Electric utilities need to correct the power factor of underground 12.47 kV feeders close to the load. They need a pad-mounted medium-voltage capacitor bank: a lockable outdoor cabinet on a concrete pad, which the feeder loops through and which switches itself in and out. The public walks past it, so it must resist tampering. It must take the utility's pentahead key and a padlock with a 9.5 mm shackle, and leave no bare live metal within reach of a lineman who opens the cable side.

Cables rise through the pad and end in IEEE 386 200 A loadbreak elbows, three in and three onward. Each elbow also needs a parking place. Sites have no low-voltage supply. The controller must plug into a standard six-jaw round meter socket, and must learn of a blown fuse or a phase that has not switched.

We expect to make 200 a year, at a middle price. We are a switchgear maker that cuts, forms, machines, welds and coats metal, works plastics and resins, winds coils and tests at high voltage. Regular suppliers provide castings, forgings, mouldings, ceramics and electrical parts.

| Target | Value |
|---|---|
| Output | 300 kvar, three-phase, 12.47/7.2 kV, 60 Hz |
| Loop current | 200 A continuous |
| Fault current | 10 kA for 0.17 s |
| Impulse level | 110 kV |
| Discharge after switching off | to 50 V within 5 minutes |
| Size, shut, over everything | at most 2000 wide, 2200 deep, 1700 high (mm) |
| Mass | at most 700 kg |
| Lifting | four slings, up to 30° from upright |
| Push or pull on an elbow | 890 N |
| Load on the roof | 1000 N |
| Doors | held open at 110° or more, against 300 N of wind |
| Outdoor air | −40 to 55 °C, rain |
| Earthing pads | two holes 1/2-13, 44.45 mm apart |

The designer's answer:

**1. What the feeder asks of the copper**

300 kvar at 12.47 kV is 300/(√3 × 12.47) = 13.9 A a phase, and 100 kvar at 7.2 kV needs 5.1 µF. So the fault, not the load, sizes the bank's leads. I take 34 mm² copper, which 10 kA for 0.17 s warms by about 100 K. The loop carries 200 A, so each incoming bushing is joined to its outgoing one by a 25 × 4.76 mm copper bar: 200/119 = 1.7 A/mm², and 3.2 A/mm² beside the bolt hole.

**2. Cables at the front, fuses and capacitors at the rear**

Side by side would make a shallower cabinet. But six bushings, their parking stands and the control supply fill a front 1520 mm wide. Of the 2000 mm allowed, 480 mm remain. Three live capacitor terminals abreast, with 175 mm of air between them and to each wall, need 700 mm; one behind another, the rear ones would be out of reach from the door.

So the bank is built in depth. The dead front is 381 mm behind the front face, the switches 945 mm, and the capacitor rack about 1370 mm. Doors at both ends bring fuses and capacitors within reach from the rear. Bare live metal keeps 175 mm from earth in air, or 150 mm along a post, which must become 190 where the post stands on steel. Shorter gaps get a screen or tape.

**3. An 890 N pull on a thin panel**

The dead front is 2.66 mm steel, too limp alone for a stuck elbow. Steel struts to the switch deck would pass within 60 mm of the loop bars. I use three upright sheets of GPO-3 laminate, 6.35 mm thick, which strut the panel and also separate the phases. Clear polycarbonate sheets screen the space above. Their outer hooks have 3.5 mm of float, because over 718 mm they shrink about 2.3 mm more than the steel rail between 20 and −40 °C.

**4. Breaking capacitor current in a small box**

An air switch would need an open gap like our 175 mm clearances. A vacuum bottle needs 9 mm, so three epoxy-cast poles fit at 265 mm pitch.

One ganged drive would keep the phases together, but would need a linkage under all three. I give each pole its own latching solenoid. Shut, its springs push back with 270 + 235 = 505 N. The magnet should hold about 970 N, an estimate to be tested. The solenoid draws power only while it moves, which suits a small transformer.

The price is that one pole may fail to follow. A current sensor on the neutral reports that, or a blown fuse, as 13.9 A then flows there. If all three fail together, it sees nothing. Position switches in series show that all three are shut, but only to a lamp at the test plug: their signal must also reach the controller. Its six jaws are all taken, so the sensor's return must share the 120 V neutral's jaw and free its own. A hook stick trips each pole by its yellow lever. Closing by hand has no snap, so it is for a dead bank only. Nothing enforces that yet: the lever must drive its pole only open, yet follow it both ways, as it also shows whether the pole is shut.

**5. Star, not delta**

Delta would put 12.47 kV across each capacitor, with both its terminals live. An earthed star puts 7.2 kV across it and earths one end. Each can holds three series groups of four 3.84 µF elements, at 2400 V a group: 3.84 × 4/3 = 5.1 µF.

A 9.1 MΩ resistor inside gives a time constant of 47 s. From the 10.2 kV peak to 50 V takes 5.3 of these, or 4.1 minutes. Each phase has a 26 A current-limiting fuse, 1.9 times its load.

**6. 120 V where there is none**

A 500 VA transformer is tapped from one phase ahead of its switch. Fixed behind a bolted panel, it could be reached only by opening onto live parts. I mount it on a panel that tilts forward: its primary blade leaves a sprung contact in the first degrees. A polycarbonate shroud closes the window behind it, and a shutter falls over the blade's slot. The high-voltage fuse and contact behind the shroud stay live. The 5 A service fuse sits in front of the dead front, in a finger-safe holder.

**7. A shell the street can't open**

The shell is one weldment of 2.66 mm steel with doors in a 28 mm rebate. At each end, one handle drives a tongue and two rods. The pentahead bolt can enter the latch cam only when the latch is thrown, and the padlock's shackle passes only when that bolt is home. The lifting plates unbolt from blind-tapped pads, so no opening into the cabinet is left. Two ribs stiffen the roof.

**8. Processes for 200 a year**

- Mild steel sheet: laser and press brake, with no special tools. Inside radii equal the thickness, and the deep fuse stand has its second side welded in.
- Copper bars: laser, then tinned.
- Poles (600), posts (2200 in two sizes) and wells (1200): epoxy gelled under pressure. Cast-in terminals, stems and inserts are grooved to key them.
- Switch housings (600): sand-cast aluminium with drafted bosses and machined rims.
- Coil bobbins (1200): injection moulded, with flanges tapered for the slides.
- Controller housing (200): vacuum-cast polyurethane, as so few don't repay a steel mould.
- Capacitors and vacuum bottles (600 of each): our own build. Film and foil are wound, packed in welded stainless cans and filled with oil under vacuum; copper and ceramic are brazed in a furnace.
- Stems, terminals and shafts: turned.
- Laminate and flat clear sheets: routed.

**Bought:** loadbreak inserts, arresters, fuses, resistors, neutral sensor, meter socket, hinges, damper, terminal block, seals and fasteners.

**Assembly**

1. Weld and coat the shell.
2. Build the switches, arresters and posts on the deck; carry it in on forks and bolt it to its bearers.
3. Bolt in rack and beam, then capacitors, neutral bar and fuses.
4. Fit the transformer and shroud to their panel, and install it.
5. Fit wells, loop bars, capped inserts and phase barriers to the dead front; install it and bolt the barriers to the deck.
6. Fit terminals, wiring, rails and clear sheets.
7. Hang the doors, test, and stow the controller loose behind them.

**Check against the brief**

| Target | Verdict |
|---|---|
| 300 kvar | Met: three of 100 kvar |
| Loop 200 A | Densities as in 1; temperature rise to be tested |
| 10 kA, 0.17 s | Leads worked out; whole path to be tested |
| 110 kV impulse | Missed by part rating: inserts and the transformer fuse's two red posts are 95 kV parts. Arresters protect them; the bank needs an impulse test. Those two posts must first give way to the grey 190 mm ones, and their stand and clearances be reworked. The other three red posts stand on laminate, which adds 170 mm to their 152. To the buyer: will you take 25 kV class inserts (125 kV), with elbows to match? |
| 50 V in 5 min | 4.1 min nominal; close to 5 at the ends of the tolerances, so to be tested. Resistance times capacitance may run 5/4.13 = 1.21 times nominal at most; the resistor's order names no tolerance yet, and must |
| Size | Met: 1734 × 1937 × 1524 mm over lifting plates and handles |
| Mass | Met: the pieces add up to about 630 kg with oil. The specified 545 kg must be corrected to that, as lifts are planned by it. Weigh the first |
| Lifting | To be tested; I estimate up to 180 MPa in the wall, a thin margin on S235: 1.3, where lifting asks for about 3. Stiffeners at the lifting pads must first bring it down to 235/3 = 78 MPa |
| Elbow 890 N | To be tested; the wells may move 1 to 4 mm |
| Roof 1000 N | To be tested |
| Doors | Angle met: 124°; wind load to be tested |
| −40 to 55 °C, rain | To be tested |
| Earthing pads | Met: three, one in each compartment, each with two 1/2-13 holes 44.45 mm apart |
| Live metal out of reach at the front | Missed in part: steel below and clear sheets above, but the 26 × 120 mm slot by which a hot stick lifts each sheet could pass a flat hand, and the 79 mm gap between the sheets and the roof an arm. An eye for the stick must replace each slot, and a fixed clear strip fill the gap, less the sheets' lift |
| Parking places | Met: six |
| Padlock | Met: 11 mm holes for the 9.5 mm shackle |
| Pentahead key, meter socket | To be tested with the utility's own: 4.5 mm of room round the bolt's head, six blades |
| Controller learns of a blown fuse or unswitched phase | One or two phases: by the neutral sensor, to be tested. All three switches at once: missed, and to be mended as in 4. Three fuses blown at once would stay unseen even then |
| Tampering | Not shown: prying at the doors, and a wire pushed in at their gaps and under the roof's skirts, are to be tested |
| Price | Not costed |

Two more trade-offs: the wells clamp on a 98 mm stud circle, where 111 mm is usual, so other makers' wells won't interchange. A worn switch is replaced whole.

The model that follows has none of these changes yet. Lever, position signal, resistor's tolerance, transformer fuse's posts, lifting stiffeners, stated mass and front screens hold up its release; the inserts wait for the buyer's answer.

design.py (build123d, millimetres) builds the pieces and their assembly, and ends with product, the parts list, where each made piece names the folder of its shop programs. Its other words: bodies: what moves as one, the first standing still; joins: how the copies of a body hold; joints: a tree, each at 0 in the pose drawn; stops: copies that meet at the end of a range; loops: pins that close a linkage; followers: pushed along until they touch; springs: their two ends; order: each copy with the way it comes from, and how far; show: about six seconds of the product at work; stands: false if it is held, hung or bolted down; mounted: what a wall, door or bench holds; carries: the load of its use; yearly: how many are made in a year; spec: the ratings, loads, sizes and flows of such a product; drives: what moves each axis; tools: tool points with their payload; harnesses: wires and cables with their ends, holds and runs, cut to length; fills: oil, gas, sand, potting or vacuum in a vessel, not drawn. Part 1 of 7:

FILE: design.py
"""Pad-mounted switched capacitor bank: 300 kvar, 12.47/7.2 kV, loop feed, dead front."""
import math
from functools import cache

from build123d import *


# Stock
T = 2.66  # 12 gauge sheet, and its inside bend radius
BEND = 2 * T  # outside bend radius
GAP = 0.3  # fit-up at welded seams
RELIEF = 3  # width of a bend relief
BAR_W, BAR_T = 25, 4.76  # copper bar
CLEAR = {3: 3.4, 4: 4.5, 6: 6.6, 8: 9, 10: 11, 12: 13.5}  # clearance holes
PITCH = {3: 0.5, 4: 0.7, 5: 0.8, 6: 1, 8: 1.25, 9.525: 25.4 / 16, 10: 1.5, 12: 1.75, 12.7: 25.4 / 13, 16: 1.5, 20: 1.5}
COUNTERSINK, SUNK = 13.84, 0.2  # ISO 10642 M6, and how far its head lies under the face
WASHERS, SPRING_WASHER_T = {4: (4.3, 9, 0.8), 6: (6.4, 12, 1.6), 10: (10.5, 20, 2)}, 2.2  # bore, outside, thickness
CONICAL_WASHERS = {8: (8.4, 18, 2), 10: (10.2, 23, 1.25), 12: (12.2, 28, 1.5)}  # pressed flat: DIN 6796, and the softer DIN 2093 on copper and brass
THIN_NUTS = {10: 5, 12: 6}  # ISO 4035, heights

# Shell
WIDTH, DEPTH, EAVE, RIDGE = 1626, 1778, 1492, 1524
HALF = WIDTH / 2
INNER = HALF - T
ROOF_PLAY = 5  # on each side, between the welded roof and the welded shell
WALL_TOP, SKIRT_Z, OVERHANG = 1488, 1448, T + ROOF_PLAY
ROOF_SLOPE = (RIDGE - EAVE) / (DEPTH / 2 + OVERHANG)
RIB_X, RIB_Z, HEADER_FLANGE = 440, 1462, 30
RIB_END = HEADER_FLANGE + 2 * ROOF_PLAY
POST_X, JAMB_X, REBATE = 783, 754, 28  # corner post, edge of the opening, depth of the door rebate
SILL_Z, HEADER_Z, LIP = 109, 1395, 20
FLOOR_LIP = 51
ANCHOR_X, ANCHOR_Y, ANCHOR_D = 784, 300, 17
LIFT_Y, LIFT_Z, LIFT_BOLTS, LIFT_T, LIFT_W, LIFT_LEAN = 480, 1357, 44, 12.7, 76, 30
LIFT_PAD, LIFT_PAD_Z, LIFT_THREAD = 25.4, (1300, 1500), 17.5  # square bar
LIFT_PAD_ENDS = sorted(LIFT_Z - z for z in LIFT_PAD_Z)
CLEAT_X, CLEAT_BOLT_X, CLEAT_H, CLEAT_BOLTS = 710, 730, 100, 60
MEMBER_X = 748  # cross members pass through the door opening
GROUND_X, GROUND_Y, GROUND_Z, GROUND_D = 778, 250, 95, 10.1  # the bare earth wire and its connectors
EARTH_HOLE, GROMMET_D = (742, 122), 16  # where it passes the dead front
PAD_T, PAD_HOLES = 12.7, 44.45  # NEMA two-hole ground pad, 1/2-13
PAD_X = INNER - PAD_T
MIDDLE_PAD_Y = 690

# Doors
DOOR_OPEN = {1: 66, -1: 89}
DOOR_SWING = 176.5  # until the heads of the hinge bolts meet
DOOR_GAP, DOOR_D = 3, 25
DOOR_W, DOOR_H = POST_X - 1.5 * DOOR_GAP, HEADER_Z - SILL_Z - 2 * DOOR_GAP
DOOR_X, DOOR_Z = (DOOR_W + DOOR_GAP) / 2, (SILL_Z + HEADER_Z) / 2
HINGE_X, HINGE_R, HINGE_H, HINGE_LEAF, HINGE_T = POST_X - DOOR_GAP / 2, 5.5, 54, 28, 2.5
HINGE_PITCH, HINGE_BOLT_X, HINGE_BOLTS, HINGE_HOLE = 558, 16.5, 31, 6.5
HINGE_ROWS = [k * HINGE_PITCH + s * HINGE_BOLTS / 2 for k in (-1, 0, 1) for s in (-1, 1)]
BUMPER_X, BUMPER_W, BUMPER_H = 110, 25, 12
POCKET_X, POCKET_Z = 255, 982
TAPE, TAPE_ROWS = (220, 19, 1.1), 140
LATCH_X, THROW, TONGUE, CAM_W = 62, 25, 75, 25
CAM_Y, CAM_T, BOSS_FLANGE, SQUARE, SQUARE_SHORT = 31.2, 4.76, 4, 12, 0.3
SQUARE_STUD, STOP_L = 15, 42
ROD_D, ROD_Y, ROD_L, GUIDE_Z = 9.5, 38.2, 618, 598
ROD_EYE, ROD_FLAT, ROD_HOLE = 9, 76, 6.2
HANDLE_Y, HANDLE_W, HANDLE_OUT, HANDLE_T = -9.5, 100, 67, 3.04
SPINDLE_D, SPINDLE_COLLAR_D, SPINDLE_PILOT_D = 16, 19, 12
PENTA_AT, PENTA_SEAT, PENTA_TRAVEL, PENTA_L = (-62, 30), 6, 5.25, 30
PENTA_WAIST, KEEPER, CUP_BOSS_D = (9, 15.5), (3, 6), 22  # diameter and length of the bolt's waist, and of the pin that keeps it captive
KEEPER_Z = PENTA_SEAT - PENTA_TRAVEL + PENTA_WAIST[1] - KEEPER[0] / 2
SECTOR_R, SECTOR_END = 76, 163  # the cam's sector under that bolt
CUP_OUT, PADLOCK_Y, PADLOCK_D = 20, -9, 11  # for a shackle of 9.5
STAY_X, STAY_L, STAY_D, STAY_LEG, STAY_HOOK, STAY_THREAD, STAY_LIFT, STAY_SWING = 625, 247, 8, 46, 24, 14, 22, 143
STAY_PATH, STAY_BEND = [(0, 0, -STAY_LEG), (0, 0, 0), (STAY_L, 0, 0), (STAY_L, 0, -STAY_HOOK)], 1.5 * STAY_D
TAB_HOLE, TAB_Z, DOOR_TAB = 16, SILL_Z + LIP, 105
DOOR_TAB_Z = TAB_Z + 5  # the door's tab passes over the sill's lip
STAY_Y, STAY_Z = REBATE + T + TAB_HOLE, TAB_Z + 9.5

# Dead front
PANEL_Y, PANEL_X, PANEL_FOOT, PANEL_TOP, PANEL_FLANGE = 381, 760, 6, 686, 32
SEAM_X, SEAM_BOLT_X, SIDE_BOLT_X = 324, 310, 743
SEAM_BOLT_Z = [42 + 156.5 * k for k in range(5)]
SIDE_BOLT_Z, SPARE_SLOT_Z = SEAM_BOLT_Z[::2], (246, 456)
PANEL_POST_Z, PANEL_POST_H = 341, 670
BAY_Y = PANEL_Y + T
FOOT_BOLT_Z, FOOT_BOLTS = 24, 130
PLUG_X, PLUG_Z, PLUG_PITCH, PLUG_D = 713, 459, 44.45, 30
GLAND_AT = (708, 405)
WELL_PITCH, WELL_X, WELL_Z, WELL_ROW = 292, -432, 568, 148
WELLS = [(WELL_X + (k - row / 2) * WELL_PITCH, WELL_Z - row * WELL_ROW) for row in (0, 1) for k in range(3)]
WELL_HOLE, WELL_STUDS, WELL_GASKET, WELL_FLANGE, WELL_MOUTH, WELL_DEEP, WELL_TAIL = 65, 98, 3, 10, 16, 62, 205
WELL_Y = PANEL_Y - 0.8 * WELL_GASKET  # the clamp squeezes the gasket by a fifth
WELL_CLAMP_T, WELL_CLAMP_RIM, WELL_CLAMP_D, WELL_CLAMP_BOW, WELL_CLAMP_TIP = 1.9, 6, 97, 107, 12
WELL_STUD_HOLE = 9.5
WELL_THREAD = 9.525  # IEEE 386: the insert screws onto a 3/8-16 UNC stud
WELL_STEM_GROOVE = (-82, -70)  # keys it in the resin
LOOP_Y = WELL_Y + WELL_TAIL
INSERT_COLLAR, NOSE_L, NOSE_FOOT, NOSE_TIP = 42, 83, 46, 30  # IEEE 386, 200 A loadbreak
STAND_OFF, STAND_DROP, STAND_W, STAND_HOLES, STAND_HOLE_Z = 115, 29, 65, 38, 7
CLAMP_STUDS = [(x + WELL_STUDS / 2 * math.sin(k * math.tau / 3), z + WELL_STUDS / 2 * math.cos(k * math.tau / 3)) for x, z in WELLS for k in range(3)]
DRAIN_STUDS = [(-510 + k * WELL_PITCH, 168) for k in range(3)]  # for the elbows' drain wires
PARTITION_X, PARTITION_T = [x + WELL_PITCH / 4 for x, _ in WELLS[:3]], 6.35  # the phase barriers
PARTITION_FRONT, PARTITION_TAIL, PARTITION_HEEL = (336, 672), (546, 604), 640  # heights of their two ends, and the y of the lower corner
PANEL_RIB, PANEL_RIB_Z, PANEL_RIB_BOLT_Z = 25, (16, 676), (352, WELL_Z - WELL_ROW / 2, 650)
DECK_LUG, DECK_LUG_BOLT_Z, RIB_FOOT, RIB_EDGE = 34, (560, 590), 20, 10

# Tilt-out transformer panel
TILT_X, TILT_W, TILT_TOP, TILT_FLANGE = 491, 330, 680, 25
TILT_HINGE_D, TILT_HINGES = 12, 226
TILT_Y, TILT_Z = BAY_Y - TILT_HINGE_D / 2, 50
TILT_SCREW_Z, TILT_SCREWS = 668, 306
PULL_Z, PULL_W, PULL_OUT = 659, 102, 30
LINK_TOP, LINK_END, LINK_FOOT = (BAY_Y - TAB_HOLE, 505), (340, 170), (369, 384)  # y, z: the folding stay's long link, and its pivot on the panel
LINK_W, LINK_HOLE, SPACER_T = 19, 6.3, 4
LINK_TAIL, STOP_SLEEVE = 52, (6.2, 12, 7)  # the long link runs on past the knee, to a sleeve that stops the stay short of straight
LINK_KNEE = tuple(end + (top - end) * LINK_TAIL / math.dist(LINK_TOP, LINK_END) for top, end in zip(LINK_TOP, LINK_END))
SHORT_LINK_X = TILT_X + TILT_W / 2 + SPACER_T
LONG_LINK_X = SHORT_LINK_X + T + SPACER_T
VT_X, VT_Z, VT_BOLTS, VT_EARTH_Z = 485, 383, (165, 254), 214
VT_FOOT, VT_H, VT_TIP, VT_COIL_Z, VT_LOW_AT = 16, 180, 268, 110, (-40, 0, 40)
VT_LOW_Y, VT_LOW_Z, VT_LEAD_D, EARTH_LINK_T = -136, 85, 2.5, 1.52
CORE_R, CORE_BUILD, CORE_W = 4, 32, 60
CORE_EYE = (120, VT_COIL_Z - 1.5 * CORE_BUILD)
VT_CORE_Z, VT_TERMINAL_GROOVE = CORE_BUILD + CORE_EYE[1] / 2, (VT_TIP - 32, VT_TIP - 20)
VT_TERMINAL_R, VT_THREAD = 10, 16
KNIFE_R, KNIFE_W, KNIFE_T, KNIFE_SIDE, KNIFE_END = 442, 20, 3.04, 17, 25  # the primary's blade is an arc about the hinge, down to that angle
KNIFE_X = VT_X - KNIFE_SIDE + KNIFE_T / 2
TILT_WINDOW_Z = (80, 538)
SHROUD_X, SHROUD_T, SHROUD_FLANGE, SHROUD_STUDS = (340, 668), 3.18, 32, (170, 18)
SHROUD_LINE = [(BAY_Y + T, 545), (520, 545), (684, 400), (699, 293), (520, 80), (BAY_Y + T, 80)]  # y, z: inside the transformer's shroud
SCREEN_X, SCREEN_Y, SCREEN_Z = 745, 445, (650, 750)  # it runs on upward, between the fuse and the bay panel's flange
SHROUD_PORT, CABLE_PORT, BOND_PORT_Y = 20, (420, 110), 415
KNIFE_SLOT, KNIFE_SLOT_AT = (11, 56), 38  # too narrow for a finger; from the shutter's pivot
SHUTTER, SHUTTER_OFF, SHUTTER_DROP, TRUNNION_D, SHUTTER_LUG_T = (36, 73, 5), 5, 3, 6, 6.35
DAMPER_X, DAMPER_Z, DAMPER_OFF, DAMPER_TRAVEL = 612, (420, 170), 22, [-10, 90]  # its eyes on the bay panel and on the tilt panel
DAMPER_D, DAMPER_BODY, DAMPER_ROD, DAMPER_BRACKET_T, SHOULDER = 22, (36, 206), (8, 190), 4.76, (8, 10)
DAMPER_EYES = [(DAMPER_X, face + DAMPER_OFF, z) for face, z in zip((BAY_Y + T, BAY_Y), DAMPER_Z)]
FUSE_BLOCK_AT, FUSE_BLOCK_L, FUSE_BLOCK_T, FUSE_BLOCK_AXIS = (VT_X - VT_BOLTS[0] / 2, 114), 76, 8, 21

# Barriers
BARRIER_T, BARRIER_W, BARRIER_LIFT = 4.76, 768, 14
BARRIER_X = BARRIER_W / 2 + 1
BARRIER_TABS, SLOT_DROP = 430, 216
LAP, LAP_T, LAP_Z = (140, 710), 3.18, 755
HOOKS, HOOK_W, HOOK_T, HOOK_L, HOOK_H, HOOK_PLAY = 718, 24, 8, 20, 20, 0.6
HOOK_FLOAT = 3.5  # at each sheet's outer hook: polycarbonate grows and shrinks more than the rail
FRONT_POST_Y, REAR_POST_Y = 403, 71  # each from its own end of the cabinet
RAIL_Z, REAR_RAIL_Z, RAIL_H, RAIL_X, RAIL_BOLT_X, RAIL_HOLE = 1396, 1360, 42, 795, 783, 11
RAIL_T, RAIL_FLANGE, RAIL_FLANGE_X, BARRIER_POST_X = 1.52, 18, 766, 770
RAIL_NOTCH = HOOK_L - HOOK_T - HOOK_PLAY
HOOK_X = [side * BARRIER_X + end * HOOKS / 2 for side in (-1, 1) for end in (-1, 1)]
FRONT_POST_FOOT, LOW_RAIL_Z = PANEL_TOP + 24, 200

# Switch deck
DECK_Y, DECK_W, DECK_Z = 940, 270, 610
DECK_FRONT, DECK_CLEAT_Z = DECK_Y - DECK_W / 2, DECK_Z - CLEAT_H / 2
DECK_FLANGE, DECK_HOLE, DECK_WINDOWS = 76, 130, [((-550, 0), (240, 160)), ((540, 50), (260, 90))]
BEARER_W, BEARER_H, BEARER_BOLTS = 160, 50, 100
SWITCH_X, SWITCH_Y = [-15 + 265 * k for k in (-1, 0, 1)], 945
POLE_BOLTS, TIE_SCREWS = 180, 115  # circles of four
HOUSING_H, POLE_FLANGE = 255, 12
BASE_FLANGE, PILOT_D, PILOT_L, HOUSING_RIM, HOUSING_FLOOR = 6, 160, 8, 22, 20
BASE_PAD_D, BASE_RECESS, TIE_THREAD, SHELF_THREAD, SHELF_BOSS_Y = 130, (98, 14), 14, 20, 84
POLE_H, BOTTLE_TOP, TERMINAL_TOP = 350, 335, 384  # above the pole's foot
STROKE, WIPE = 9, 3  # contact gap, and the armature's travel beyond it
BOTTLE_D, BOTTLE_BORE, BOTTLE_H, SLEEVE_T = 64, 54, 165, 2
BOTTLE_FOOT = BOTTLE_TOP - BOTTLE_H
TOP_TERMINAL_GROOVE, STEM_THREAD = (BOTTLE_TOP + 8, BOTTLE_TOP + 14), 23
END_CAP_T, END_CAP_BORE, SEAL_LIP_D, SEAL_LIP_T, SEAL_LIP_H = 6, 24, 62, 1, 7
SHIELD_D, SHIELD_SHOULDER_D, SHIELD_T, SHIELD_H, SHIELD_RING_T = 48, 53, 1, 80, 0.76
CERAMIC_H = (BOTTLE_H - SHIELD_RING_T) / 2 - END_CAP_T - SEAL_LIP_H
CONTACT_Z, CONTACT_D, CONTACT_T = 257, 32, 5  # where the contacts meet
STEM_D, STEM_OUT, GUIDE_D, GUIDE_FLANGE, BELLOWS_D, BELLOWS_H = 18, 42, 44, 4, (26, 36), 55
STEM_FLATS, STEM_FLATS_L, RING_FLATS_L = 15, 33.5, 6  # a hexagon on the moving stem slides in the contact ring: it overshoots 5.4 at most, and has 7.5
RING_Z, RING_D, RING_H, ARM_D = 151, 50, 27, 12
RING_MIDDLE = BOTTLE_FOOT - GUIDE_FLANGE - RING_H / 2
RING_COIL, RING_WIRE, RING_GROOVE, RING_GROOVE_W = 3, 0.4, 22.7, 3.5  # the groove cants the coil over by a fifth of its height
RING_SEAT = BOTTLE_FOOT - GUIDE_FLANGE - RING_GROOVE_W
ARM_Y, ARM_RISE, ARM_LEAN, ARM_L, ARM_TIP = 150, 15, 17, 145, 200  # the side terminal
ARM_Z = RING_Z + ARM_Y * math.tan(math.radians(ARM_RISE))
ARM_SOCKET, ARM_BEND, ARM_STUD, ARM_THREAD = 17, 30, 20, 34
LEAD_OUT = {name: Vector(1, 0, 0).rotate(Axis.Z, angle) for name, angle in (("arrester", -35), ("riser", -140), ("load", 150))}
GUARD_SKIRTS = {"top": [(35, 0), (29, 22)], "side": [(31, 0), (28.5, 24)], "arrester": [(35, 0), (32, 28)]}  # radius and height, where they are taped
GUARD_ENTRY, GUARD_TAPE_T = 14, 1
LUG_PALM_T, LUG_BARREL_D, LUG_L = 2.5, 10, 32
YOKE_D, YOKE_BORE, POLE_PLATE_D, POLE_PLATE_T, POLE_STEP = 104, 92, 128, 9, 3
BOBBIN_D, BOBBIN_H, BOBBIN_WALL, COIL_D, MAGNET_BORE, MAGNET_H, LINER_D, LINER_T = 90, 32, 2, 86, 80, 10, 46, 1
YOKE_ROOM = 2 * BOBBIN_H + MAGNET_H
YOKE_FLOOR = HOUSING_FLOOR + POLE_PLATE_T + POLE_STEP
SHIM_T, KICK_D, KICK_WIRE, KICK_L = 0.46, 24, 2.8, 36  # the shim under the armature, and the opening spring in it
SCREW_WAY, SCREW_SEAT = 14, 9  # the way up to the armature's screw, and the depth of its head
ARMATURE_TOP, ARMATURE_L = YOKE_FLOOR + YOKE_ROOM, YOKE_ROOM - STROKE - WIPE - SHIM_T
ACTUATOR_TOP = ARMATURE_TOP + POLE_STEP + POLE_PLATE_T
COIL_Z, COIL_OUT = {"OPEN": YOKE_FLOOR, "CLOSE": ARMATURE_TOP - BOBBIN_H}, {"OPEN": 90, "CLOSE": 180}  # each coil's leads and rectifier lie that way
RECTIFIER_R, RECTIFIER_T, RECTIFIER_TABS, RECTIFIER_H, KEY_PIN_R = 42, 7.5, 16, 21, 16
KEY_PIN_D, KEY_HOLE, ROD_BUSH_D, LEAD_HOLE, LEAD_BORE, VENT_D = 8, 8.3, 18, 10, 7, 4
KEY_PIN_M6, KEY_SEAT = KEY_PIN_D + 0.01, KEY_PIN_D - 0.02  # the dowel, and its reamed seat
COLLAR_Z, COLLAR_H, COLLAR_D, COLLAR_NECK, SPRING_SEAT, CUP_D = 134, 90, 38, 22, 26, 30
SPRING_D, SPRING_WIRE, SPRING_L, ROD_FOOT, ARMATURE_ROD_D = 28, 3.5, 38, 24, 16
ROD_FOOT_Z = COLLAR_Z + SPRING_SEAT + SPRING_L
FOOT_STUD, FOOT_GAP, ROD_THREAD, ROD_FLATS, ROD_FLATS_L = 28, 11, 21, 24, 10  # the adjuster that sets the wipe, 3 either way
DRIVE_ROD_Z = ROD_FOOT_Z + ROD_FOOT + FOOT_GAP
ROD_CORE, ROD_GROOVES = 18, [(34 + 14 * k, 44 + 14 * k) for k in range(8)]  # ribs lengthen the creepage
WIPE_PIN_Z, PIN_D, WIPE_PIN_L, CRANK_PIN_L = ROD_FOOT_Z + ROD_FOOT / 2, 8, 60, 40
CRANK_PIN_M6, CRANK_SEAT = PIN_D + 0.01, PIN_D - 0.02  # the crank's dowel, and its reamed seat
AUX_BODY, AUX_HOLES = (27.8, 15.9, 10.3), ((-11.1, 5.15), (11.1, -5.15))  # microswitch V3
AUX_HINGE, AUX_PLUNGER, AUX_LEVER, AUX_TILT, AUX_SWING = (-11.5, 8.2, 5.15), (6.3, 10.85, 5.15), 50, 6.89, 6.8
AUX_X, AUX_Y, AUX_Z, AUX_BRACKET_T = 32, 36, WIPE_PIN_Z - STROKE - 13.85, 1.9  # the open contact presses the lever 6 degrees
SHAFT_X, SHAFT_Z, LEVER_SIDES, LEVER_ENDS = -45, 142, (-15, 79), (-76, 24)
CRANK, CRANK_Y, CRANK_T, CRANK_RISE, LEVER_EYE = 28, -23, 9.53, (STROKE + WIPE) / 2, (60, -57)
CRANK_SWING = 2 * math.degrees(math.asin(CRANK_RISE / CRANK))
SHAFT_BOSS = (-110, -66)
SHAFT_D, SHAFT_COLLAR_D, SHAFT_FILLET, BUSH_D, SHAFT_GROOVE = 16, 20, 1, 22, 13.6
LEVER_Y, LEVER_T = SHAFT_BOSS[0] - 3.3, 4.76
RECEPTACLE_Y, RECEPTACLE_Z, RECEPTACLE_SEAL = 108, 196, (20.7, 28, 1.5)
PLATE_Y, PLATE_T, PLATE_X, PLATE_Z, PLATE_BOLT_X = 690, 6.35, (-351, 238), (790, 1047), (-316, -56, 204)
SHELF_X, SHELF_BACK, SHELF_Z, SHELF_FLANGE, SHELF_BOLT_Z, SHELF_BOLTS = (-351, 381), 830, 832, 38, 809, 50
ARRESTER_X, ARRESTER_Y, ARRESTER_H = [x + 62 for x in SWITCH_X], 757, 208
POST_AT, POST_Z, POST_L, POST_END = (-320, -66, 207), 1014, 152, 22
INSERT_D, INSERT_L, INSERT_THREAD, INSERT_GROOVE = 20, 30, 21, (-10, -15)
CLAMP_W, CLAMP_L, CLAMP_T, CLAMP_GROOVES, CLAMP_WINDOW, LEAD_D = 36, 23, 16, 22, 13, 10.1
FUSE_STAND_X, FUSE_STAND_Y, FUSE_STAND_W, FUSE_STAND_TOP = 545, 780, 74, 962
FUSE_POST_Z, FUSE_FEET = (930, 686), 120
FUSE_FOOT_HOLES = [(side * FUSE_FEET / 2, y) for side in (-1, 1) for y in (50, 125)]
GUSSET_TOE, GUSSET_HEEL, GUSSET_TOP, GUSSET_LAP, GUSSET_CLEAR, GUSSET_HOLE, GUSSET_HOLE_AT = 32, 145, 40, 24, 10, 56, (57, 50)
FUSE_ARM_DROP, FUSE_ARM_W, FUSE_TAB_L, LUG_PLATE_T = 29, 32, 62, 3.04
FUSE_ARM_OUT, FUSE_ARM_SIDE = 42, 27  # the clip's seat
VT_CLIP_PITCH = 225  # HV clips 192, between their middles
VT_CLIP_RISE = FUSE_POST_Z[0] - FUSE_POST_Z[1] - VT_CLIP_PITCH
VT_CLIP_SEATS = [(0, FUSE_ARM_OUT + BAR_T / 2), (VT_CLIP_RISE, FUSE_ARM_OUT - BAR_T / 2)]  # on the upper arm, and on the lower, which lies on the dropper
DROPPER_KNEE, DROPPER_ANKLE = 487, (735, 388)  # bends in the bar from that fuse, round the shroud, to the transformer's contact
DROPPER_TAPE_T, DROPPER_TAPE_Z = 2.5, (238, 646)
LEAF_W, LEAF_T, LEAF_ROOT, LEAF_REACH, LEAF_TIP, LEAF_LEAN, LEAF_BOLTS = 40, 0.91, 22, 80, 18, 8, 20
LEAF_X, LEAF_Y = VT_X - KNIFE_SIDE + LEAF_REACH, TILT_Y + KNIFE_R * math.cos(math.radians(KNIFE_END))
LEAF_Z = (TILT_Z + KNIFE_R * math.sin(math.radians(KNIFE_END)) - KNIFE_W / 2
          - LEAF_REACH * math.tan(math.radians(LEAF_LEAN)) - LEAF_T / math.cos(math.radians(LEAF_LEAN)))
SPARE_CLEAT_Z = 950

# Capacitor compartment
PHASE_X = [533 * k for k in (-1, 0, 1)]
BEAM_Y, BEAM_Z, BEAM_H = 1360, 948, 120
MOUNT_T, MOUNT_BOLTS, MOUNT_ROWS, MOUNT_STEP, MOUNT_WINDOW = 9.5, (241, 76), (38, 9, -14, -38), 23, (195, 48)
RACK_Y, RACK_Z, RACK_CLEAT_Z, RACK_FLANGE = BEAM_Y + MOUNT_T, (135, 871), (230, 780), 38
SPARE_FUSE_X, SPARE_FUSE_HOLES = 47, [(0, 836), *((x, z) for x in (-25, 25) for z in (721, 790, 846))]  # for other makes of fuse
RACK_WINDOWS, RACK_WINDOW_Z, RACK_WINDOW_H = [(PHASE_X[0] - 128, 76), *((x + 314, 256) for x in PHASE_X[:2])], 722, 202  # middle and width
RACK_VENTS, RACK_VENT_Z, RACK_VENT_H = [(PHASE_X[2] / 2, 340), (668, 76)], 380, 420  # for cooling air, on each side
MAIN_POST_Z, MAIN_POST_BOLTS = (1020, 695), 50  # HV clips 292: 325 between their middles
MAIN_POST_L = 190  # for 110 kV BIL
CLIP_T, CLIP_H, CLIP_NECK, CAP_D, CAP_L = 1.21, 38, 13.5, 45, 33
YOKE_W, YOKE_HOLES = 196, 144
NEUTRAL_W, NEUTRAL_END = 32, 650
SENSOR_X, SENSOR = 590, (50, 70, 30)

# Capacitor, of the maker's own build: 100 kvar, 7200 V, 5.1 uF, as three series groups of four elements
CAN_Z, CAN, CAN_BOLTS, CAN_BUSHINGS, CAN_STUD = 370, (118, 348, 272), 397, 230, 220
CASE_T, CASE_BEND, COVER_Z, FILLER_D = 1.52, 2, 12, 8
CASE_TOP, CASE_FLOOR = COVER_Z - CASE_T, COVER_Z - CAN[2] + CASE_T
CAN_EAR, EAR_W, EAR_LEG = 3.04, 70, 45
GROUPS, IN_GROUP, ELEMENT, ELEMENT_EYE, PACK_BOARD_T, WRAP_T = 3, 4, (106, 27, 210), 1, 2.5, 2.8
GROUP_PITCH = IN_GROUP * ELEMENT[1] + PACK_BOARD_T
PACK_L, PACK_Z = GROUPS * GROUP_PITCH + PACK_BOARD_T, CASE_FLOOR + PACK_BOARD_T + WRAP_T
FOIL_TAB, FOIL_TAB_AT, FOIL_TAB_DEEP, FOIL_TAB_FOLD = (16, 0.3), (25, 6), 100, 8
STRAP_W, STRAP_T, STRAP_END, STRAP_RISE = 22, 0.76, 10, 12
STRAP_Z = PACK_Z + ELEMENT[2] + STRAP_RISE
WRAP_H, WRAP_FOLD = ELEMENT[2] + STRAP_RISE + 1.5, 44
BUSHING_BORE, BUSHING_TAIL, BUSHING_FOOT, BUSHING_CORE, BUSHING_TIP, BUSHING_NECK = 9, 17, 36, 23, 49, 18  # radii
BUSHING_CAP_T, STUD_OUT, STUD_THREAD, STUD_TOP_THREAD = 6, 28, 14, 42
BUSHING_H = CAN_STUD - BUSHING_CAP_T - COVER_Z
STUD_FOOT, PACK_TOP = STRAP_Z + STRAP_T, PACK_Z + WRAP_H + WRAP_T + PACK_BOARD_T
RESISTOR, RESISTOR_LUG = (16, 170, 2.5), (12, CAN_BUSHINGS + 12, 0.5)

# Controls
TERMINAL_Y, TERMINAL_Z, TERMINAL_W, TERMINAL_FOOT, TERMINAL_TOP_Z = 200, 1107, 196, 1003, 1230
TERMINAL_STUDS, BLOCK_SCREWS, BLOCK_W, BLOCK_H, BLOCK_FOOT, BLOCK_PITCH = ((0, 110), (0, -60)), 180, 47, 44, 8, 14
BLOCK_WAYS, BLOCK_SEAT, BLOCK_ROWS = [(k - 5.5) * BLOCK_PITCH for k in range(12)], 30, 30
TERMINAL_GLAND_X, TERMINAL_GLAND_Y = 775, (160, 200)
TERMINAL_SPARE_HOLES, TERMINAL_PORT = [*((x, 110) for x in (-68, 68)), *((86, y) for y in (85, 34))], (70, 79)
CONTROL_PLUG_AT, TIE_H, STUD_BASE = (150, 1186), 6, 1.5
TERMINAL_X = INNER - STUD_BASE
SERVICE_FUSE_AT, FUSE_STUD_L = (80, 1160), 10  # beside the terminal plate, behind the jamb
HOLDER, HOLDER_STUDS, HOLDER_EAR, CARRIER, CARRIER_FOOT = (70, 24, 34), 84, 4, (50, 16), 14
DROP_TIES, ABREAST = {"high": 860, "middle": 695, "low": 530}, 9  # two cables go down the corner side by side
WALL_TIES = {"wall": (540, GLAND_AT[1]), "run": (760, GLAND_AT[1]), "corner": (980, GLAND_AT[1]), "rack": (1240, GLAND_AT[1]),
             "sensor tie": (1500, GLAND_AT[1]), "earth": (1110, GROUND_Z)}
DECK_TIES = {"deck end": 630, **{f"deck {phase}": x + 160 for phase, x in zip("ABC", SWITCH_X)}}
FOOT_TIE, TILT_TIE = (700, 56), (VT_X + 45, CABLE_PORT[1])
SOCKET_AT, SOCKET_WAY = (543, 308, 508), (0.14, -0.65, -0.74)
CONTROLLER_AT = (135, 225, 0)
CONTROLLER_FLOOR, CONTROLLER_LID_Z, LID_H, LID_SCREWS = (24, 28), 128, 28, 70
SOCKET_R, HUB_D, HUB_Z = 83, 34, 22
SKIRT_R, SKIRT_SCREW_Z, SKIRT_INSERT_L = 90, 14, 6
BASE_GASKET = (150, 166, 2.4)  # the socket's rim squeezes it by a third
LID_SPIGOT, LID_SEAL = 10, (163, 3)
BLADE_W, BLADE_T, BLADE_TANGS, BLADE_X, BLADE_Y = 19, 2.28, 10, 73, (35, 0, -35)  # socket meter blades
BLADE_NETS = ("L", "OPEN", "MID", "N", "CLOSE", "SENSOR")  # jaws 1 to 6; the neutral current sensor lies between SENSOR and MID
BOARD_Z, BOARD_T, BOARD_D, BOARD_SCREWS, TANG_HOLE, STANDOFF_L, FACE_T, TOGGLES = 36, 1.6, 162, 146, 4, 70, 3, 90
FACE_Z = BOARD_Z + BOARD_T + STANDOFF_L
TOGGLE_L, TOGGLE_PITCH, TOGGLE_PLUG = 18.1, 4.4, (-16, -62)

UP = (Align.CENTER, Align.CENTER, Align.MIN)
X, Y, Z = Vector(1, 0, 0), Vector(0, 1, 0), Vector(0, 0, 1)


def outline(points, plane=Plane.XY):
    """A closed sketch; a third number rounds that corner."""
    if sum(a[0] * b[1] - b[0] * a[1] for a, b in zip(points, points[1:] + points[:1])) < 0:
        points = points[::-1]
    corners = []
    for before, (x, y, *radius), after in zip(points[-1:] + points, points, points[1:] + points[:1]):
        p = Vector(x, y)
        a, b = ((Vector(*q[:2]) - p).normalized() for q in (before, after))
        if radius:
            r, half = radius[0], math.radians(a.get_angle(b)) / 2
            corners.append([p + a * (r / math.tan(half)), p + (a + b).normalized() * (r / math.sin(half) - r), p + b * (r / math.tan(half))])
        else:
            corners.append([p])
    edges = []
    for this, following in zip(corners, corners[1:] + corners[:1]):
        if len(this) == 3:
            edges.append(Edge.make_three_point_arc(*this))
        if (this[-1] - following[0]).length > 1e-6:
            edges.append(Edge.make_line(this[-1], following[0]))
    return plane * Face(Wire(edges))


def folded(points, plane=Plane.XY, t=T, r=None):
    """The section of bent sheet: the points run along one face and the metal lies to their left."""
    r, line = r or t, [Vector(*p) for p in points]
    ways = [(b - a).normalized() for a, b in zip(line, line[1:])]
    near, far = [], []
    for p, a, b in zip(line, ways[:1] + ways, ways + ways[-1:]):
        q, turn = p + Z.cross(a + b) * (t / (1 + a.dot(b))), a.cross(b).Z
        radii = ((), ()) if abs(turn) < 1e-6 else ((r + t,), (r,)) if turn > 0 else ((r,), (r + t,))
        near.append((p.X, p.Y, *radii[0]))
        far.append((q.X, q.Y, *radii[1]))
    return outline(near + far[::-1], plane)


def block(x, y, z, mode=Mode.ADD):
    """A box between two values on each axis."""
    with Locations((sum(x) / 2, sum(y) / 2, sum(z) / 2)):
        Box(abs(x[1] - x[0]), abs(y[1] - y[0]), abs(z[1] - z[0]), mode=mode)


def notch(x, y, z):
    block(x, y, z, Mode.SUBTRACT)


def pierce(plane, places, wide, high=None, r=0, depth=2 * T):
    """Round holes, or windows with corners of radius r, to depth on both sides of the plane."""
    with BuildSketch(plane) as sketch:
        with Locations(*places):
            if high is None:
                Circle(wide / 2)
            elif 2 * r >= min(wide, high):
                SlotOverall(max(wide, high), min(wide, high), rotation=90 * (high > wide))
            elif r:
                RectangleRounded(wide, high, r)
            else:
                Rectangle(wide, high)
    extrude(sketch.sketch, depth, both=True, mode=Mode.SUBTRACT)


def turned(profile, at=Location(), mode=Mode.ADD):
    """A body of revolution from (radius, height) corners."""
    revolve(at * outline(profile, Plane.XZ), Axis.Z.located(at), mode=mode)


def steps(start, *lengths):
    """The profile of a stepped round bar: (diameter, end) for each length."""
    profile = [(0, start)]
    for d, end in lengths:
        profile += [(d / 2, start), (d / 2, end)]
        start = end
    return profile + [(0, start)]


def stud(d, shoulder, end, relieved=True):
    """Corners of a thread that stands off a shoulder, to the middle of its chamfered end. Without a relief it runs out in the full shank."""
    way, root, relief = math.copysign(1, end - shoulder), d / 2 - 0.8 * PITCH[d], 2 * PITCH[d]
    foot = [(root, shoulder), (root, shoulder + way * relief), (d / 2, shoulder + way * relief)] if relieved else [(d / 2, shoulder)]
    return [*foot, (d / 2, end - way * (d / 2 - root)), (root, end), (0, end)]


def tapped_bore(d, mouth, end):
    """Corners of a blind tapped hole, from its mouth to the drill's point."""
    way, core = math.copysign(1, end - mouth), (d - PITCH[d]) / 2
    floor = end + way * 2 * PITCH[d]
    return [(d / 2, mouth), (d / 2, end), (core, end), (core, floor), (0, floor + way * 0.6 * core)]


def recess(r, root, start, end):
    """Corners of a square groove in a round face."""
    return [(r, start), (root, start), (root, end), (r, end)]


def crest(r, z, half, sweep):
    """Corners of a rib's rim: one arc of that sweep, which reaches radius r."""
    a = math.radians(sweep) / 2
    foot = r - half * math.tan(a / 2)
    return [(foot, z - half), (foot + half * math.tan(a), z, half / math.sin(a)), (foot, z + half)]


def sheds(core, tips, first, pitch, under=3, over=7, edge=1.3, sweep=40):
    """Corners of a row of weather sheds, rising; tips are their radii."""
    rows = [(tip, first + k * pitch) for k, tip in enumerate(tips)]
    return [p for tip, z in rows for p in ((core, z - under), *crest(tip, z, edge, sweep), (core, z + over))]


def rounded(wide, high, r, at=(0, 0)):
    return [(at[0] + a * wide / 2, at[1] + b * high / 2, r) for a, b in ((-1, -1), (1, -1), (1, 1), (-1, 1))]


def pair(spacing, middle=0):
    return [middle - spacing / 2, middle + spacing / 2]


def grid(xs, ys):
    return [(x, y) for x in xs for y in ys]


def circle(d, count, start=0):
    return [(d / 2 * math.cos(a), d / 2 * math.sin(a)) for a in (math.radians(start + 360 * k / count) for k in range(count))]


def seat(at, way, across=None):
    """A place whose z points the given way."""
    way = Vector(way)
    across = Vector(across) if across is not None else Z.cross(way) if abs(way.Z) < 0.99 else X
    return Location(Plane(at, across, way))


def hexagon(flats, foot, high, both=False):
    """A hexagon with its corners chamfered at 30 degrees."""
    edge, drop = flats / 2, 0.06 * flats
    with BuildPart() as head:
        with BuildSketch(Plane.XY.offset(foot)):
            RegularPolygon(edge, 6, major_radius=False)
        extrude(amount=high)
        low = [(0.98 * edge, foot), (1.2 * edge, foot + drop)] if both else [(1.2 * edge, foot)]
        turned([(0, foot), *low, (1.2 * edge, foot + high - drop), (0.98 * edge, foot + high), (0, foot + high)], mode=Mode.INTERSECT)
    return head.part


def six_flats(flats, foot, high):
    """Mills a hexagon on the end of a round bar."""
    with BuildSketch(Plane.XY.offset(foot)) as waste:
        Circle(flats)
        RegularPolygon(flats / 2, 6, major_radius=False, mode=Mode.SUBTRACT)
    extrude(waste.sketch, high, mode=Mode.SUBTRACT)


def under_roof(y):
    return EAVE + (y + OVERHANG) * ROOF_SLOPE - T * math.hypot(1, ROOF_SLOPE)


# ---- Shell

@cache
def make_side_wall():
    """With both corner posts, their door lips and the floor lip."""
    post = [(JAMB_X, REBATE), (POST_X, REBATE), (POST_X, 0), (HALF, 0)]
    start, edge = FLOOR_LIP + 1 + RELIEF, BEND + 3
    with BuildPart() as wall:
        extrude(folded(post + [(x, DEPTH - y) for x, y in post[::-1]]), WALL_TOP)
        extrude(outline([(edge, WALL_TOP), (edge, under_roof(edge)), (DEPTH / 2, under_roof(DEPTH / 2)), (DEPTH - edge, under_roof(edge)),
                         (DEPTH - edge, WALL_TOP)], Plane.YZ.offset(INNER)), T)
        notch((INNER, HALF), (start - RELIEF, DEPTH - start + RELIEF), (0, BEND + 2))
        extrude(folded([(HALF - FLOOR_LIP, 0), (HALF, 0), (HALF, 20)], Plane.XZ.offset(start - DEPTH)), DEPTH - 2 * start)
        for y, z in grid(((REBATE - T, REBATE + T), (DEPTH - REBATE + T, DEPTH - REBATE - T)), ((0, TAB_Z + GAP), (HEADER_Z - LIP - GAP, WALL_TOP))):
            notch((JAMB_X, POST_X + T), y, z)
        for y in (0, DEPTH):
            pierce(Plane.XZ.offset(-y), [(HINGE_X + HINGE_BOLT_X, DOOR_Z + z) for z in HINGE_ROWS], HINGE_HOLE, HINGE_HOLE)
        pierce(Plane.YZ.offset(HALF), grid((LIFT_Y, DEPTH - LIFT_Y), pair(LIFT_BOLTS, LIFT_Z)), CLEAR[12])
        pierce(Plane.XY, grid([ANCHOR_X], (ANCHOR_Y, DEPTH - ANCHOR_Y)), ANCHOR_D)
    return wall.part


@cache
def make_sill():
    with BuildPart() as sill:
        extrude(folded([(REBATE, TAB_Z), (REBATE, SILL_Z), (0, SILL_Z), (0, 0), (FLOOR_LIP, 0)], Plane.YZ), POST_X, both=True)
    return sill.part


@cache
def make_header():
    high = WALL_TOP - HEADER_Z
    with BuildPart() as header:
        extrude(folded([(HEADER_FLANGE, high), (0, high), (0, 0), (REBATE, 0), (REBATE, -LIP)], Plane.YZ), POST_X, both=True)
    return header.part


ROOF_LINE = [(DEPTH / 2 + OVERHANG, 0), (DEPTH / 2 + OVERHANG, EAVE - SKIRT_Z), (0, RIDGE - SKIRT_Z),
             (-DEPTH / 2 - OVERHANG, EAVE - SKIRT_Z), (-DEPTH / 2 - OVERHANG, 0)]  # the crown sheds water to front and rear


@cache
def make_roof():
    """It lies on the side walls, and is welded to them from inside; air passes under its skirts."""
    with BuildPart() as roof:
        extrude(folded(ROOF_LINE, Plane.YZ), HALF + ROOF_PLAY, both=True)
    return roof.part


@cache
def make_roof_end():
    with BuildPart() as end:
        extrude(outline([(*p, BEND) if k % 2 else p for k, p in enumerate(ROOF_LINE)], Plane.YZ), T)
    return end.part


@cache
def make_roof_rib():
    half = DEPTH / 2 - RIB_END
    low, high = under_roof(RIB_END) - RIB_Z, under_roof(DEPTH / 2) - RIB_Z
    with BuildPart() as rib:
        extrude(folded([(0, low), (0, 0), (25, 0)], Plane.XZ), half, both=True)
        extrude(outline([(-half, low), (half, low), (0, high)], Plane.YZ), T)
    return rib.part


def wall_angle(reach, high, t=T):
    """An upright angle: one leg lies on the wall, at x = 0, and the other stands off it, at y = 0."""
    extrude(folded([(-reach, 0), (0, 0), (0, 30)], t=t), high / 2, both=True)


@cache
def make_cleat():
    with BuildPart() as cleat:
        wall_angle(INNER - CLEAT_X, CLEAT_H)
        pierce(Plane.XZ, grid([CLEAT_BOLT_X - INNER], pair(CLEAT_BOLTS)), CLEAR[10] + 5, CLEAR[10] + 1, CLEAR[10])
    return cleat.part


@cache
def make_deck_bearer():
    """A channel whose end is welded to the wall, at x = 0; the switch deck is set down on it"""
    half = BEARER_W / 2
    with BuildPart() as bearer:
        extrude(folded([(half, -BEARER_H), (half, 0), (-half, 0), (-half, -BEARER_H)], Plane.YZ), CLEAT_X - INNER)
        pierce(Plane.XY, grid([CLEAT_BOLT_X - INNER], pair(BEARER_BOLTS)), CLEAR[10] + 5, CLEAR[10] + 2, CLEAR[10])
    return bearer.part


@cache
def make_panel_post():
    """Pierced for either wall."""
    with BuildPart() as post:
        wall_angle(INNER - SIDE_BOLT_X + 12, PANEL_POST_H)
        for s in (-1, 1):
            pierce(Plane.XZ, [(SIDE_BOLT_X - INNER, s * (z - PANEL_POST_Z)) for z in SIDE_BOLT_Z], CLEAR[6] + 3, CLEAR[6] + 1, CLEAR[6])
            pierce(Plane.XZ, [(EARTH_HOLE[0] - INNER - 15, s * (EARTH_HOLE[1] - PANEL_POST_Z))], 50, 20, 10)
    return post.part


def barrier_post(foot, top):
    with BuildPart() as post:
        wall_angle(INNER - BARRIER_POST_X, top - foot + RAIL_H + 4, RAIL_T)
        pierce(Plane.XZ, grid([RAIL_BOLT_X - INNER], pair(top - foot)), CLEAR[6] + 3, CLEAR[6] + 1, CLEAR[6])
    return post.part


@cache
def make_front_barrier_post():
    return barrier_post(FRONT_POST_FOOT, RAIL_Z)


@cache
def make_rear_barrier_post():
    return barrier_post(LOW_RAIL_Z, REAR_RAIL_Z)


@cache
def make_lifting_plate():
    """Leans out past the roof's edge; the four slings hang from a spreader, or within 30 degrees of upright from one hook."""
    knee, long, lean = 64, 86, math.radians(LIFT_LEAN)
    ear = Plane((0, 0, knee), Y, (math.cos(lean), 0, -math.sin(lean)))
    with BuildPart() as plate:
        extrude(folded([(long * math.sin(lean), knee + long * math.cos(lean)), (0, knee), (0, -44)], Plane.XZ, LIFT_T, 22), LIFT_W / 2, both=True)
        fillet(plate.edges().filter_by(Axis(ear.origin, ear.z_dir)).sort_by(Axis.Z)[-2:], 25)
        pierce(ear, [(0, long - 28)], 24, depth=2 * LIFT_T)
        pierce(Plane.YZ, grid([0], pair(LIFT_BOLTS)), CLEAR[12], depth=2 * LIFT_T)
    return plate.part


@cache
def make_lifting_pad():
    """It runs up to the roof, which takes the slings' inward pull. Tapped blind and seal welded, so the cabinet stays shut when the lifting
    plates are taken off"""
    with BuildPart() as pad:
        block(pair(LIFT_PAD), LIFT_PAD_ENDS, (0, LIFT_PAD))
        for y in pair(LIFT_BOLTS):
            turned([(0, 0), *tapped_bore(12, 0, LIFT_THREAD)], Pos(0, y, 0), Mode.SUBTRACT)
    return pad.part


@cache
def make_ground_pad():
    with BuildPart() as pad:
        extrude(outline(rounded(89, 51, 3)), PAD_T)
        pierce(Plane.XY, grid(pair(PAD_HOLES), [0]), 12.7, depth=PAD_T)
    return pad.part


@cache
def make_strike_plate():
    with BuildPart() as plate:
        extrude(outline(rounded(2 * LATCH_X + 40, 16, 2)), T)
    return plate.part


def eye_tab(hole):
    with BuildPart() as tab:
        extrude(folded([(9, 0), (-TAB_HOLE, 0), (-TAB_HOLE, -18)], Plane.YZ), 12.5, both=True)
        fillet(tab.edges().filter_by(Axis.Z).group_by(Axis.Y)[-1], 6)
        pierce(Plane.XY, [(0, 0)], hole)
    return tab.part


@cache
def make_stay_tab():
    return eye_tab(STAY_D + 0.8)


# ---- Doors

def door_pan(side):
    """A pan with welded corners, hinged at that side."""
    w, h, back = DOOR_W / 2, DOOR_H / 2, BEND + 1
    extrude(folded([(-w, DOOR_D), (-w, 0), (w, 0), (w, DOOR_D)]), h - back, both=True)
    extrude(folded([(DOOR_D, h), (0, h), (0, -h), (DOOR_D, -h)], Plane.YZ), w - back, both=True)
    for s in (-1, 1):
        block((s * w, s * (w - T)), (back, DOOR_D), pair(DOOR_H - 2 * (T + 2 * GAP)))
        block((-w, w), (back, DOOR_D), (s * h, s * (h - T)))
    pierce(Plane.XZ, grid([side * (HINGE_X - HINGE_BOLT_X - DOOR_X)], HINGE_ROWS), HINGE_HOLE, HINGE_HOLE)


@cache
def make_active_door():
    with BuildPart() as door:
        door_pan(1)
        pierce(Plane.XZ, [(LATCH_X - DOOR_X, 0)], 25.3)
        pierce(Plane.XZ, [(LATCH_X - PENTA_AT[0] - DOOR_X, PENTA_AT[1])], 36.3)
    return door.part


@cache
def make_passive_door():
    with BuildPart() as door:
        door_pan(-1)
    return door.part


@cache
def make_astragal():
    """Welded in the passive door's edge; the active door shuts on it and the cam hooks behind it."""
    with BuildPart() as astragal:
        extrude(folded([(0, 8), (0, REBATE), (18, REBATE)]), DOOR_H / 2 - LIP, both=True)
    return astragal.part

def hinge_leaf(side, knuckles):
    block((side * (HINGE_R + 0.5), side * HINGE_LEAF), (HINGE_R - HINGE_T, HINGE_R), pair(HINGE_H))
    for low, high in knuckles:
        turned(steps(low, (2 * HINGE_R - 0.4, high)))
        block((0, side * HINGE_LEAF), (HINGE_R - HINGE_T, HINGE_R), (low, high))
    pierce(Plane.XZ, grid([side * HINGE_BOLT_X], pair(HINGE_BOLTS)), HINGE_HOLE, HINGE_HOLE, depth=2 * HINGE_R)


@cache
def make_hinge_frame_leaf():
    with BuildPart() as leaf:
        hinge_leaf(1, [(-HINGE_H / 2, -12), (12, HINGE_H / 2)])
        Cylinder(2.75, HINGE_H)
    return leaf.part


@cache
def make_hinge_door_leaf():
    with BuildPart() as leaf:
        hinge_leaf(-1, [(-11.9, 11.9)])
        Cylinder(2.8, HINGE_H, mode=Mode.SUBTRACT)
    return leaf.part


@cache
def make_door_bumper():
    with BuildPart() as bumper:
        Box(BUMPER_W, BUMPER_H, REBATE - DOOR_D, align=UP)
    return bumper.part


@cache
def make_pocket_tape():
    with BuildPart() as tape:
        Box(*TAPE, align=UP)
    return tape.part


@cache
def make_document_pocket():
    wide, high, deep = 245, 172, 28
    front = Plane.XY.offset(deep)
    with BuildPart() as pocket:
        Box(wide, high, deep, align=UP)
        notch(pair(wide - 4), (2 - high / 2, high), (1.5, deep - 2))
        pierce(front, [(0, high / 2), (0, 2 - high / 2)], 110, depth=2)
        for a, b in grid((-1, 1), (-1, 1)):
            extrude(outline([(a * 25, b * 20, 2), (a * 100, b * 20, 4), (a * 100, b * 66, 4), (a * 75, b * 66, 4), (a * 58, b * 38, 30)], front),
                    -2, mode=Mode.SUBTRACT)
    return pocket.part


# The latch's pieces have z along the spindle, into the cabinet, and x toward the door's free edge.

@cache
def make_latch_boss():
    with BuildPart() as boss:
        turned([(SPINDLE_D / 2, -BOSS_FLANGE), (18, -BOSS_FLANGE), (19, 1 - BOSS_FLANGE), (19, 0), (12.5, 0), (12.5, CAM_Y - 0.2), (SPINDLE_D / 2, CAM_Y - 0.2)])
    return boss.part


def square_end(start, long):
    """A driving square with an M10 stud beyond it."""
    extrude(outline(rounded(SQUARE - 0.1, SQUARE - 0.1, 1.3), Plane.XY.offset(start)), long - SQUARE_SHORT)
    turned([(0, start + long - SQUARE_SHORT), *stud(10, start + long - SQUARE_SHORT, start + long + SQUARE_STUD)])


@cache
def make_latch_spindle():
    """Its collar runs on the boss, and keeps the handle's weld clear of it."""
    with BuildPart() as spindle:
        turned(steps(HANDLE_Y - HANDLE_T - 1, (SPINDLE_PILOT_D, HANDLE_Y), (SPINDLE_COLLAR_D, -BOSS_FLANGE - 0.3), (SPINDLE_D - 0.1, CAM_Y)))
        square_end(CAM_Y, CAM_T)
    return spindle.part


@cache
def make_handle_plate():
    with BuildPart() as plate:
        Box(HANDLE_W, 25, HANDLE_T, align=UP)
        pierce(Plane.XY, [(0, 0)], SPINDLE_PILOT_D + 0.2)
    return plate.part


@cache
def make_handle_bow():
    half = HANDLE_W / 2
    with BuildPart() as bow:
        extrude(folded([(half, 0), (half, HANDLE_OUT), (-half, HANDLE_OUT), (-half, 0)], Plane.XZ, HANDLE_T), 12.5, both=True)
    return bow.part


@cache
def make_latch_cam():
    """Tongue, two cranks for the rods, and a lobe whose eye comes under the pentahead bolt. Until it does, a sector bars the bolt's way."""
    w, arm, eye_x, eye_y = CAM_W / 2, THROW + 9, PENTA_AT[1], -PENTA_AT[0]
    half = [(w, -TONGUE, 8), (w, -9, 3), (arm, -9, 8), (arm, 9, 8), (w, 9, 3)]
    lobe = [(w, eye_y - w, 2), (eye_x + w, eye_y - w, 12), (eye_x + w, SECTOR_R, 12), (0, SECTOR_R), (0, 9)]
    with BuildPart() as cam:
        with BuildSketch():
            with BuildLine():
                rim = CenterArc((0, 0), SECTOR_R, 90, SECTOR_END - 90)
                Polyline(rim @ 1, (0, 0), rim @ 0)
            make_face()
            add(outline(half + lobe + [(-x, y, r) for x, y, r in half[-2::-1]]))
        extrude(amount=CAM_T)
        fillet(cam.edges().filter_by(Axis.Z).sort_by(Axis.X)[0], 3)
        pierce(Plane.XY, [(0, 0)], SQUARE, SQUARE, 1)
        pierce(Plane.XY, grid(pair(2 * THROW), [0]), 6.1)
        pierce(Plane.XY, [(eye_x, eye_y)], CLEAR[12])
    return cam.part


@cache
def make_latch_stop():
    """Stands slantwise between lobe and tongue, and ends the quarter turn both ways."""
    with BuildPart() as stop:
        Box(CAM_T, STOP_L, CAM_Y + CAM_T - 0.5 - T, align=(Align.MIN, Align.CENTER, Align.MIN))
        notch((0, CAM_T), pair(STOP_L - 10), (CAM_Y - T - 2, CAM_Y + CAM_T))  # the upper rod passes
    return stop.part


@cache
def make_bolt_cup():
    """The padlock's shackle passes over the bolt's head, but only once the bolt is home in the cam."""
    with BuildPart() as cup:
        turned([(16, -CUP_OUT), (18, -CUP_OUT), (18, T), (20, T), (20, PENTA_SEAT + 3), (CUP_BOSS_D / 2, PENTA_SEAT + 3), (CUP_BOSS_D / 2, CAM_Y - 0.7),
                (6, CAM_Y - 0.7), (6, PENTA_SEAT), (16, PENTA_SEAT)])
        pierce(Plane.XZ.offset(-CUP_BOSS_D / 2), [(0, KEEPER_Z)], KEEPER[0], depth=KEEPER[1])
        pierce(Plane.XZ, [(0, PADLOCK_Y)], PADLOCK_D, depth=20)
    return cup.part


@cache
def make_pentahead_bolt():
    with BuildPart() as bolt:
        with BuildSketch():
            RegularPolygon(11.5, 5)
        extrude(amount=9)
        turned(steps(0, (PENTA_WAIST[0], -PENTA_WAIST[1]), (12, -PENTA_L)))
        chamfer(bolt.edges().sort_by(Axis.Z)[0], 0.6)
    return bolt.part


ROD_TIP, ROD_TIP_ANGLE = 4, 25


@cache
def make_latch_rod():
    """Along y from its eye, which is hammered flat, to a wedge that draws the door in."""
    thick, wide, flat, blend = 0.4 * ROD_D, 1.96 * ROD_D, ROD_FLAT, 1.2 * ROD_D
    with BuildPart() as rod:
        block(pair(wide), (-ROD_EYE, flat), pair(thick))
        with BuildSketch(Plane.XZ.offset(-flat)):
            Rectangle(wide, thick)
        with BuildSketch(Plane.XZ.offset(-flat - blend)):
            with BuildLine():
                for k in range(4):
                    CenterArc((0, 0), ROD_D / 2, 45 + 90 * k, 90)
            make_face()
        loft()
        turned(steps(flat + blend, (ROD_D, ROD_L)), seat((0, 0, 0), Y))
        for s in (-1, 1):
            run = (ROD_D - ROD_TIP / 2) / math.tan(math.radians(ROD_TIP_ANGLE))
            extrude(outline([(ROD_L, s * ROD_TIP / 2), (ROD_L, s * ROD_D), (ROD_L - run, s * ROD_D)], Plane.YZ), ROD_D, both=True, mode=Mode.SUBTRACT)
        pierce(Plane.XY, [(0, 0)], ROD_HOLE)
    return rod.part


@cache
def make_rod_guide():
    with BuildPart() as guide:
        extrude(folded([(T / 2 - 24, 0), (T / 2, 0), (T / 2, ROD_Y + 10)], Plane.YZ), 14, both=True)
        pierce(Plane.XZ, [(0, ROD_Y - T)], ROD_D + 1)
    return guide.part


@cache
def make_door_stay():
    with BuildPart() as stay:
        with BuildLine():
            FilletPolyline(*STAY_PATH, radius=STAY_BEND)
        with BuildSketch(Plane.XY.offset(-STAY_LEG)):
            Circle(STAY_D / 2)
        sweep()
    return stay.part


# ---- Dead front

BARRIER_Y = FRONT_POST_Y - RAIL_T - BARRIER_T / 2
TAB_SLOTS = [x for s in (-1, 1) for x in pair(BARRIER_TABS, s * BARRIER_X)]


def front_panel(left, right, face):
    """Upright sheet with a top flange, slotted for the barriers' tabs."""
    extrude(folded([(PANEL_Y + PANEL_FLANGE - face, PANEL_TOP), (0, PANEL_TOP), (0, PANEL_FOOT)], Plane.YZ.offset(left)), right - left)
    pierce(Plane.XY.offset(PANEL_TOP), [(x, BARRIER_Y - face) for x in TAB_SLOTS if left < x < right], 54, BARRIER_T + 1.2, 1)


@cache
def make_dead_front_panel():
    with BuildPart() as panel:
        front_panel(-PANEL_X, SEAM_X, PANEL_Y)
        pierce(Plane.XZ, WELLS, WELL_HOLE)
        pierce(Plane.XZ, CLAMP_STUDS + DRAIN_STUDS, 8)
        pierce(Plane.XZ, grid([SEAM_BOLT_X], SEAM_BOLT_Z) + grid([-SIDE_BOLT_X], SIDE_BOLT_Z), CLEAR[6] + 0.4)
    return panel.part
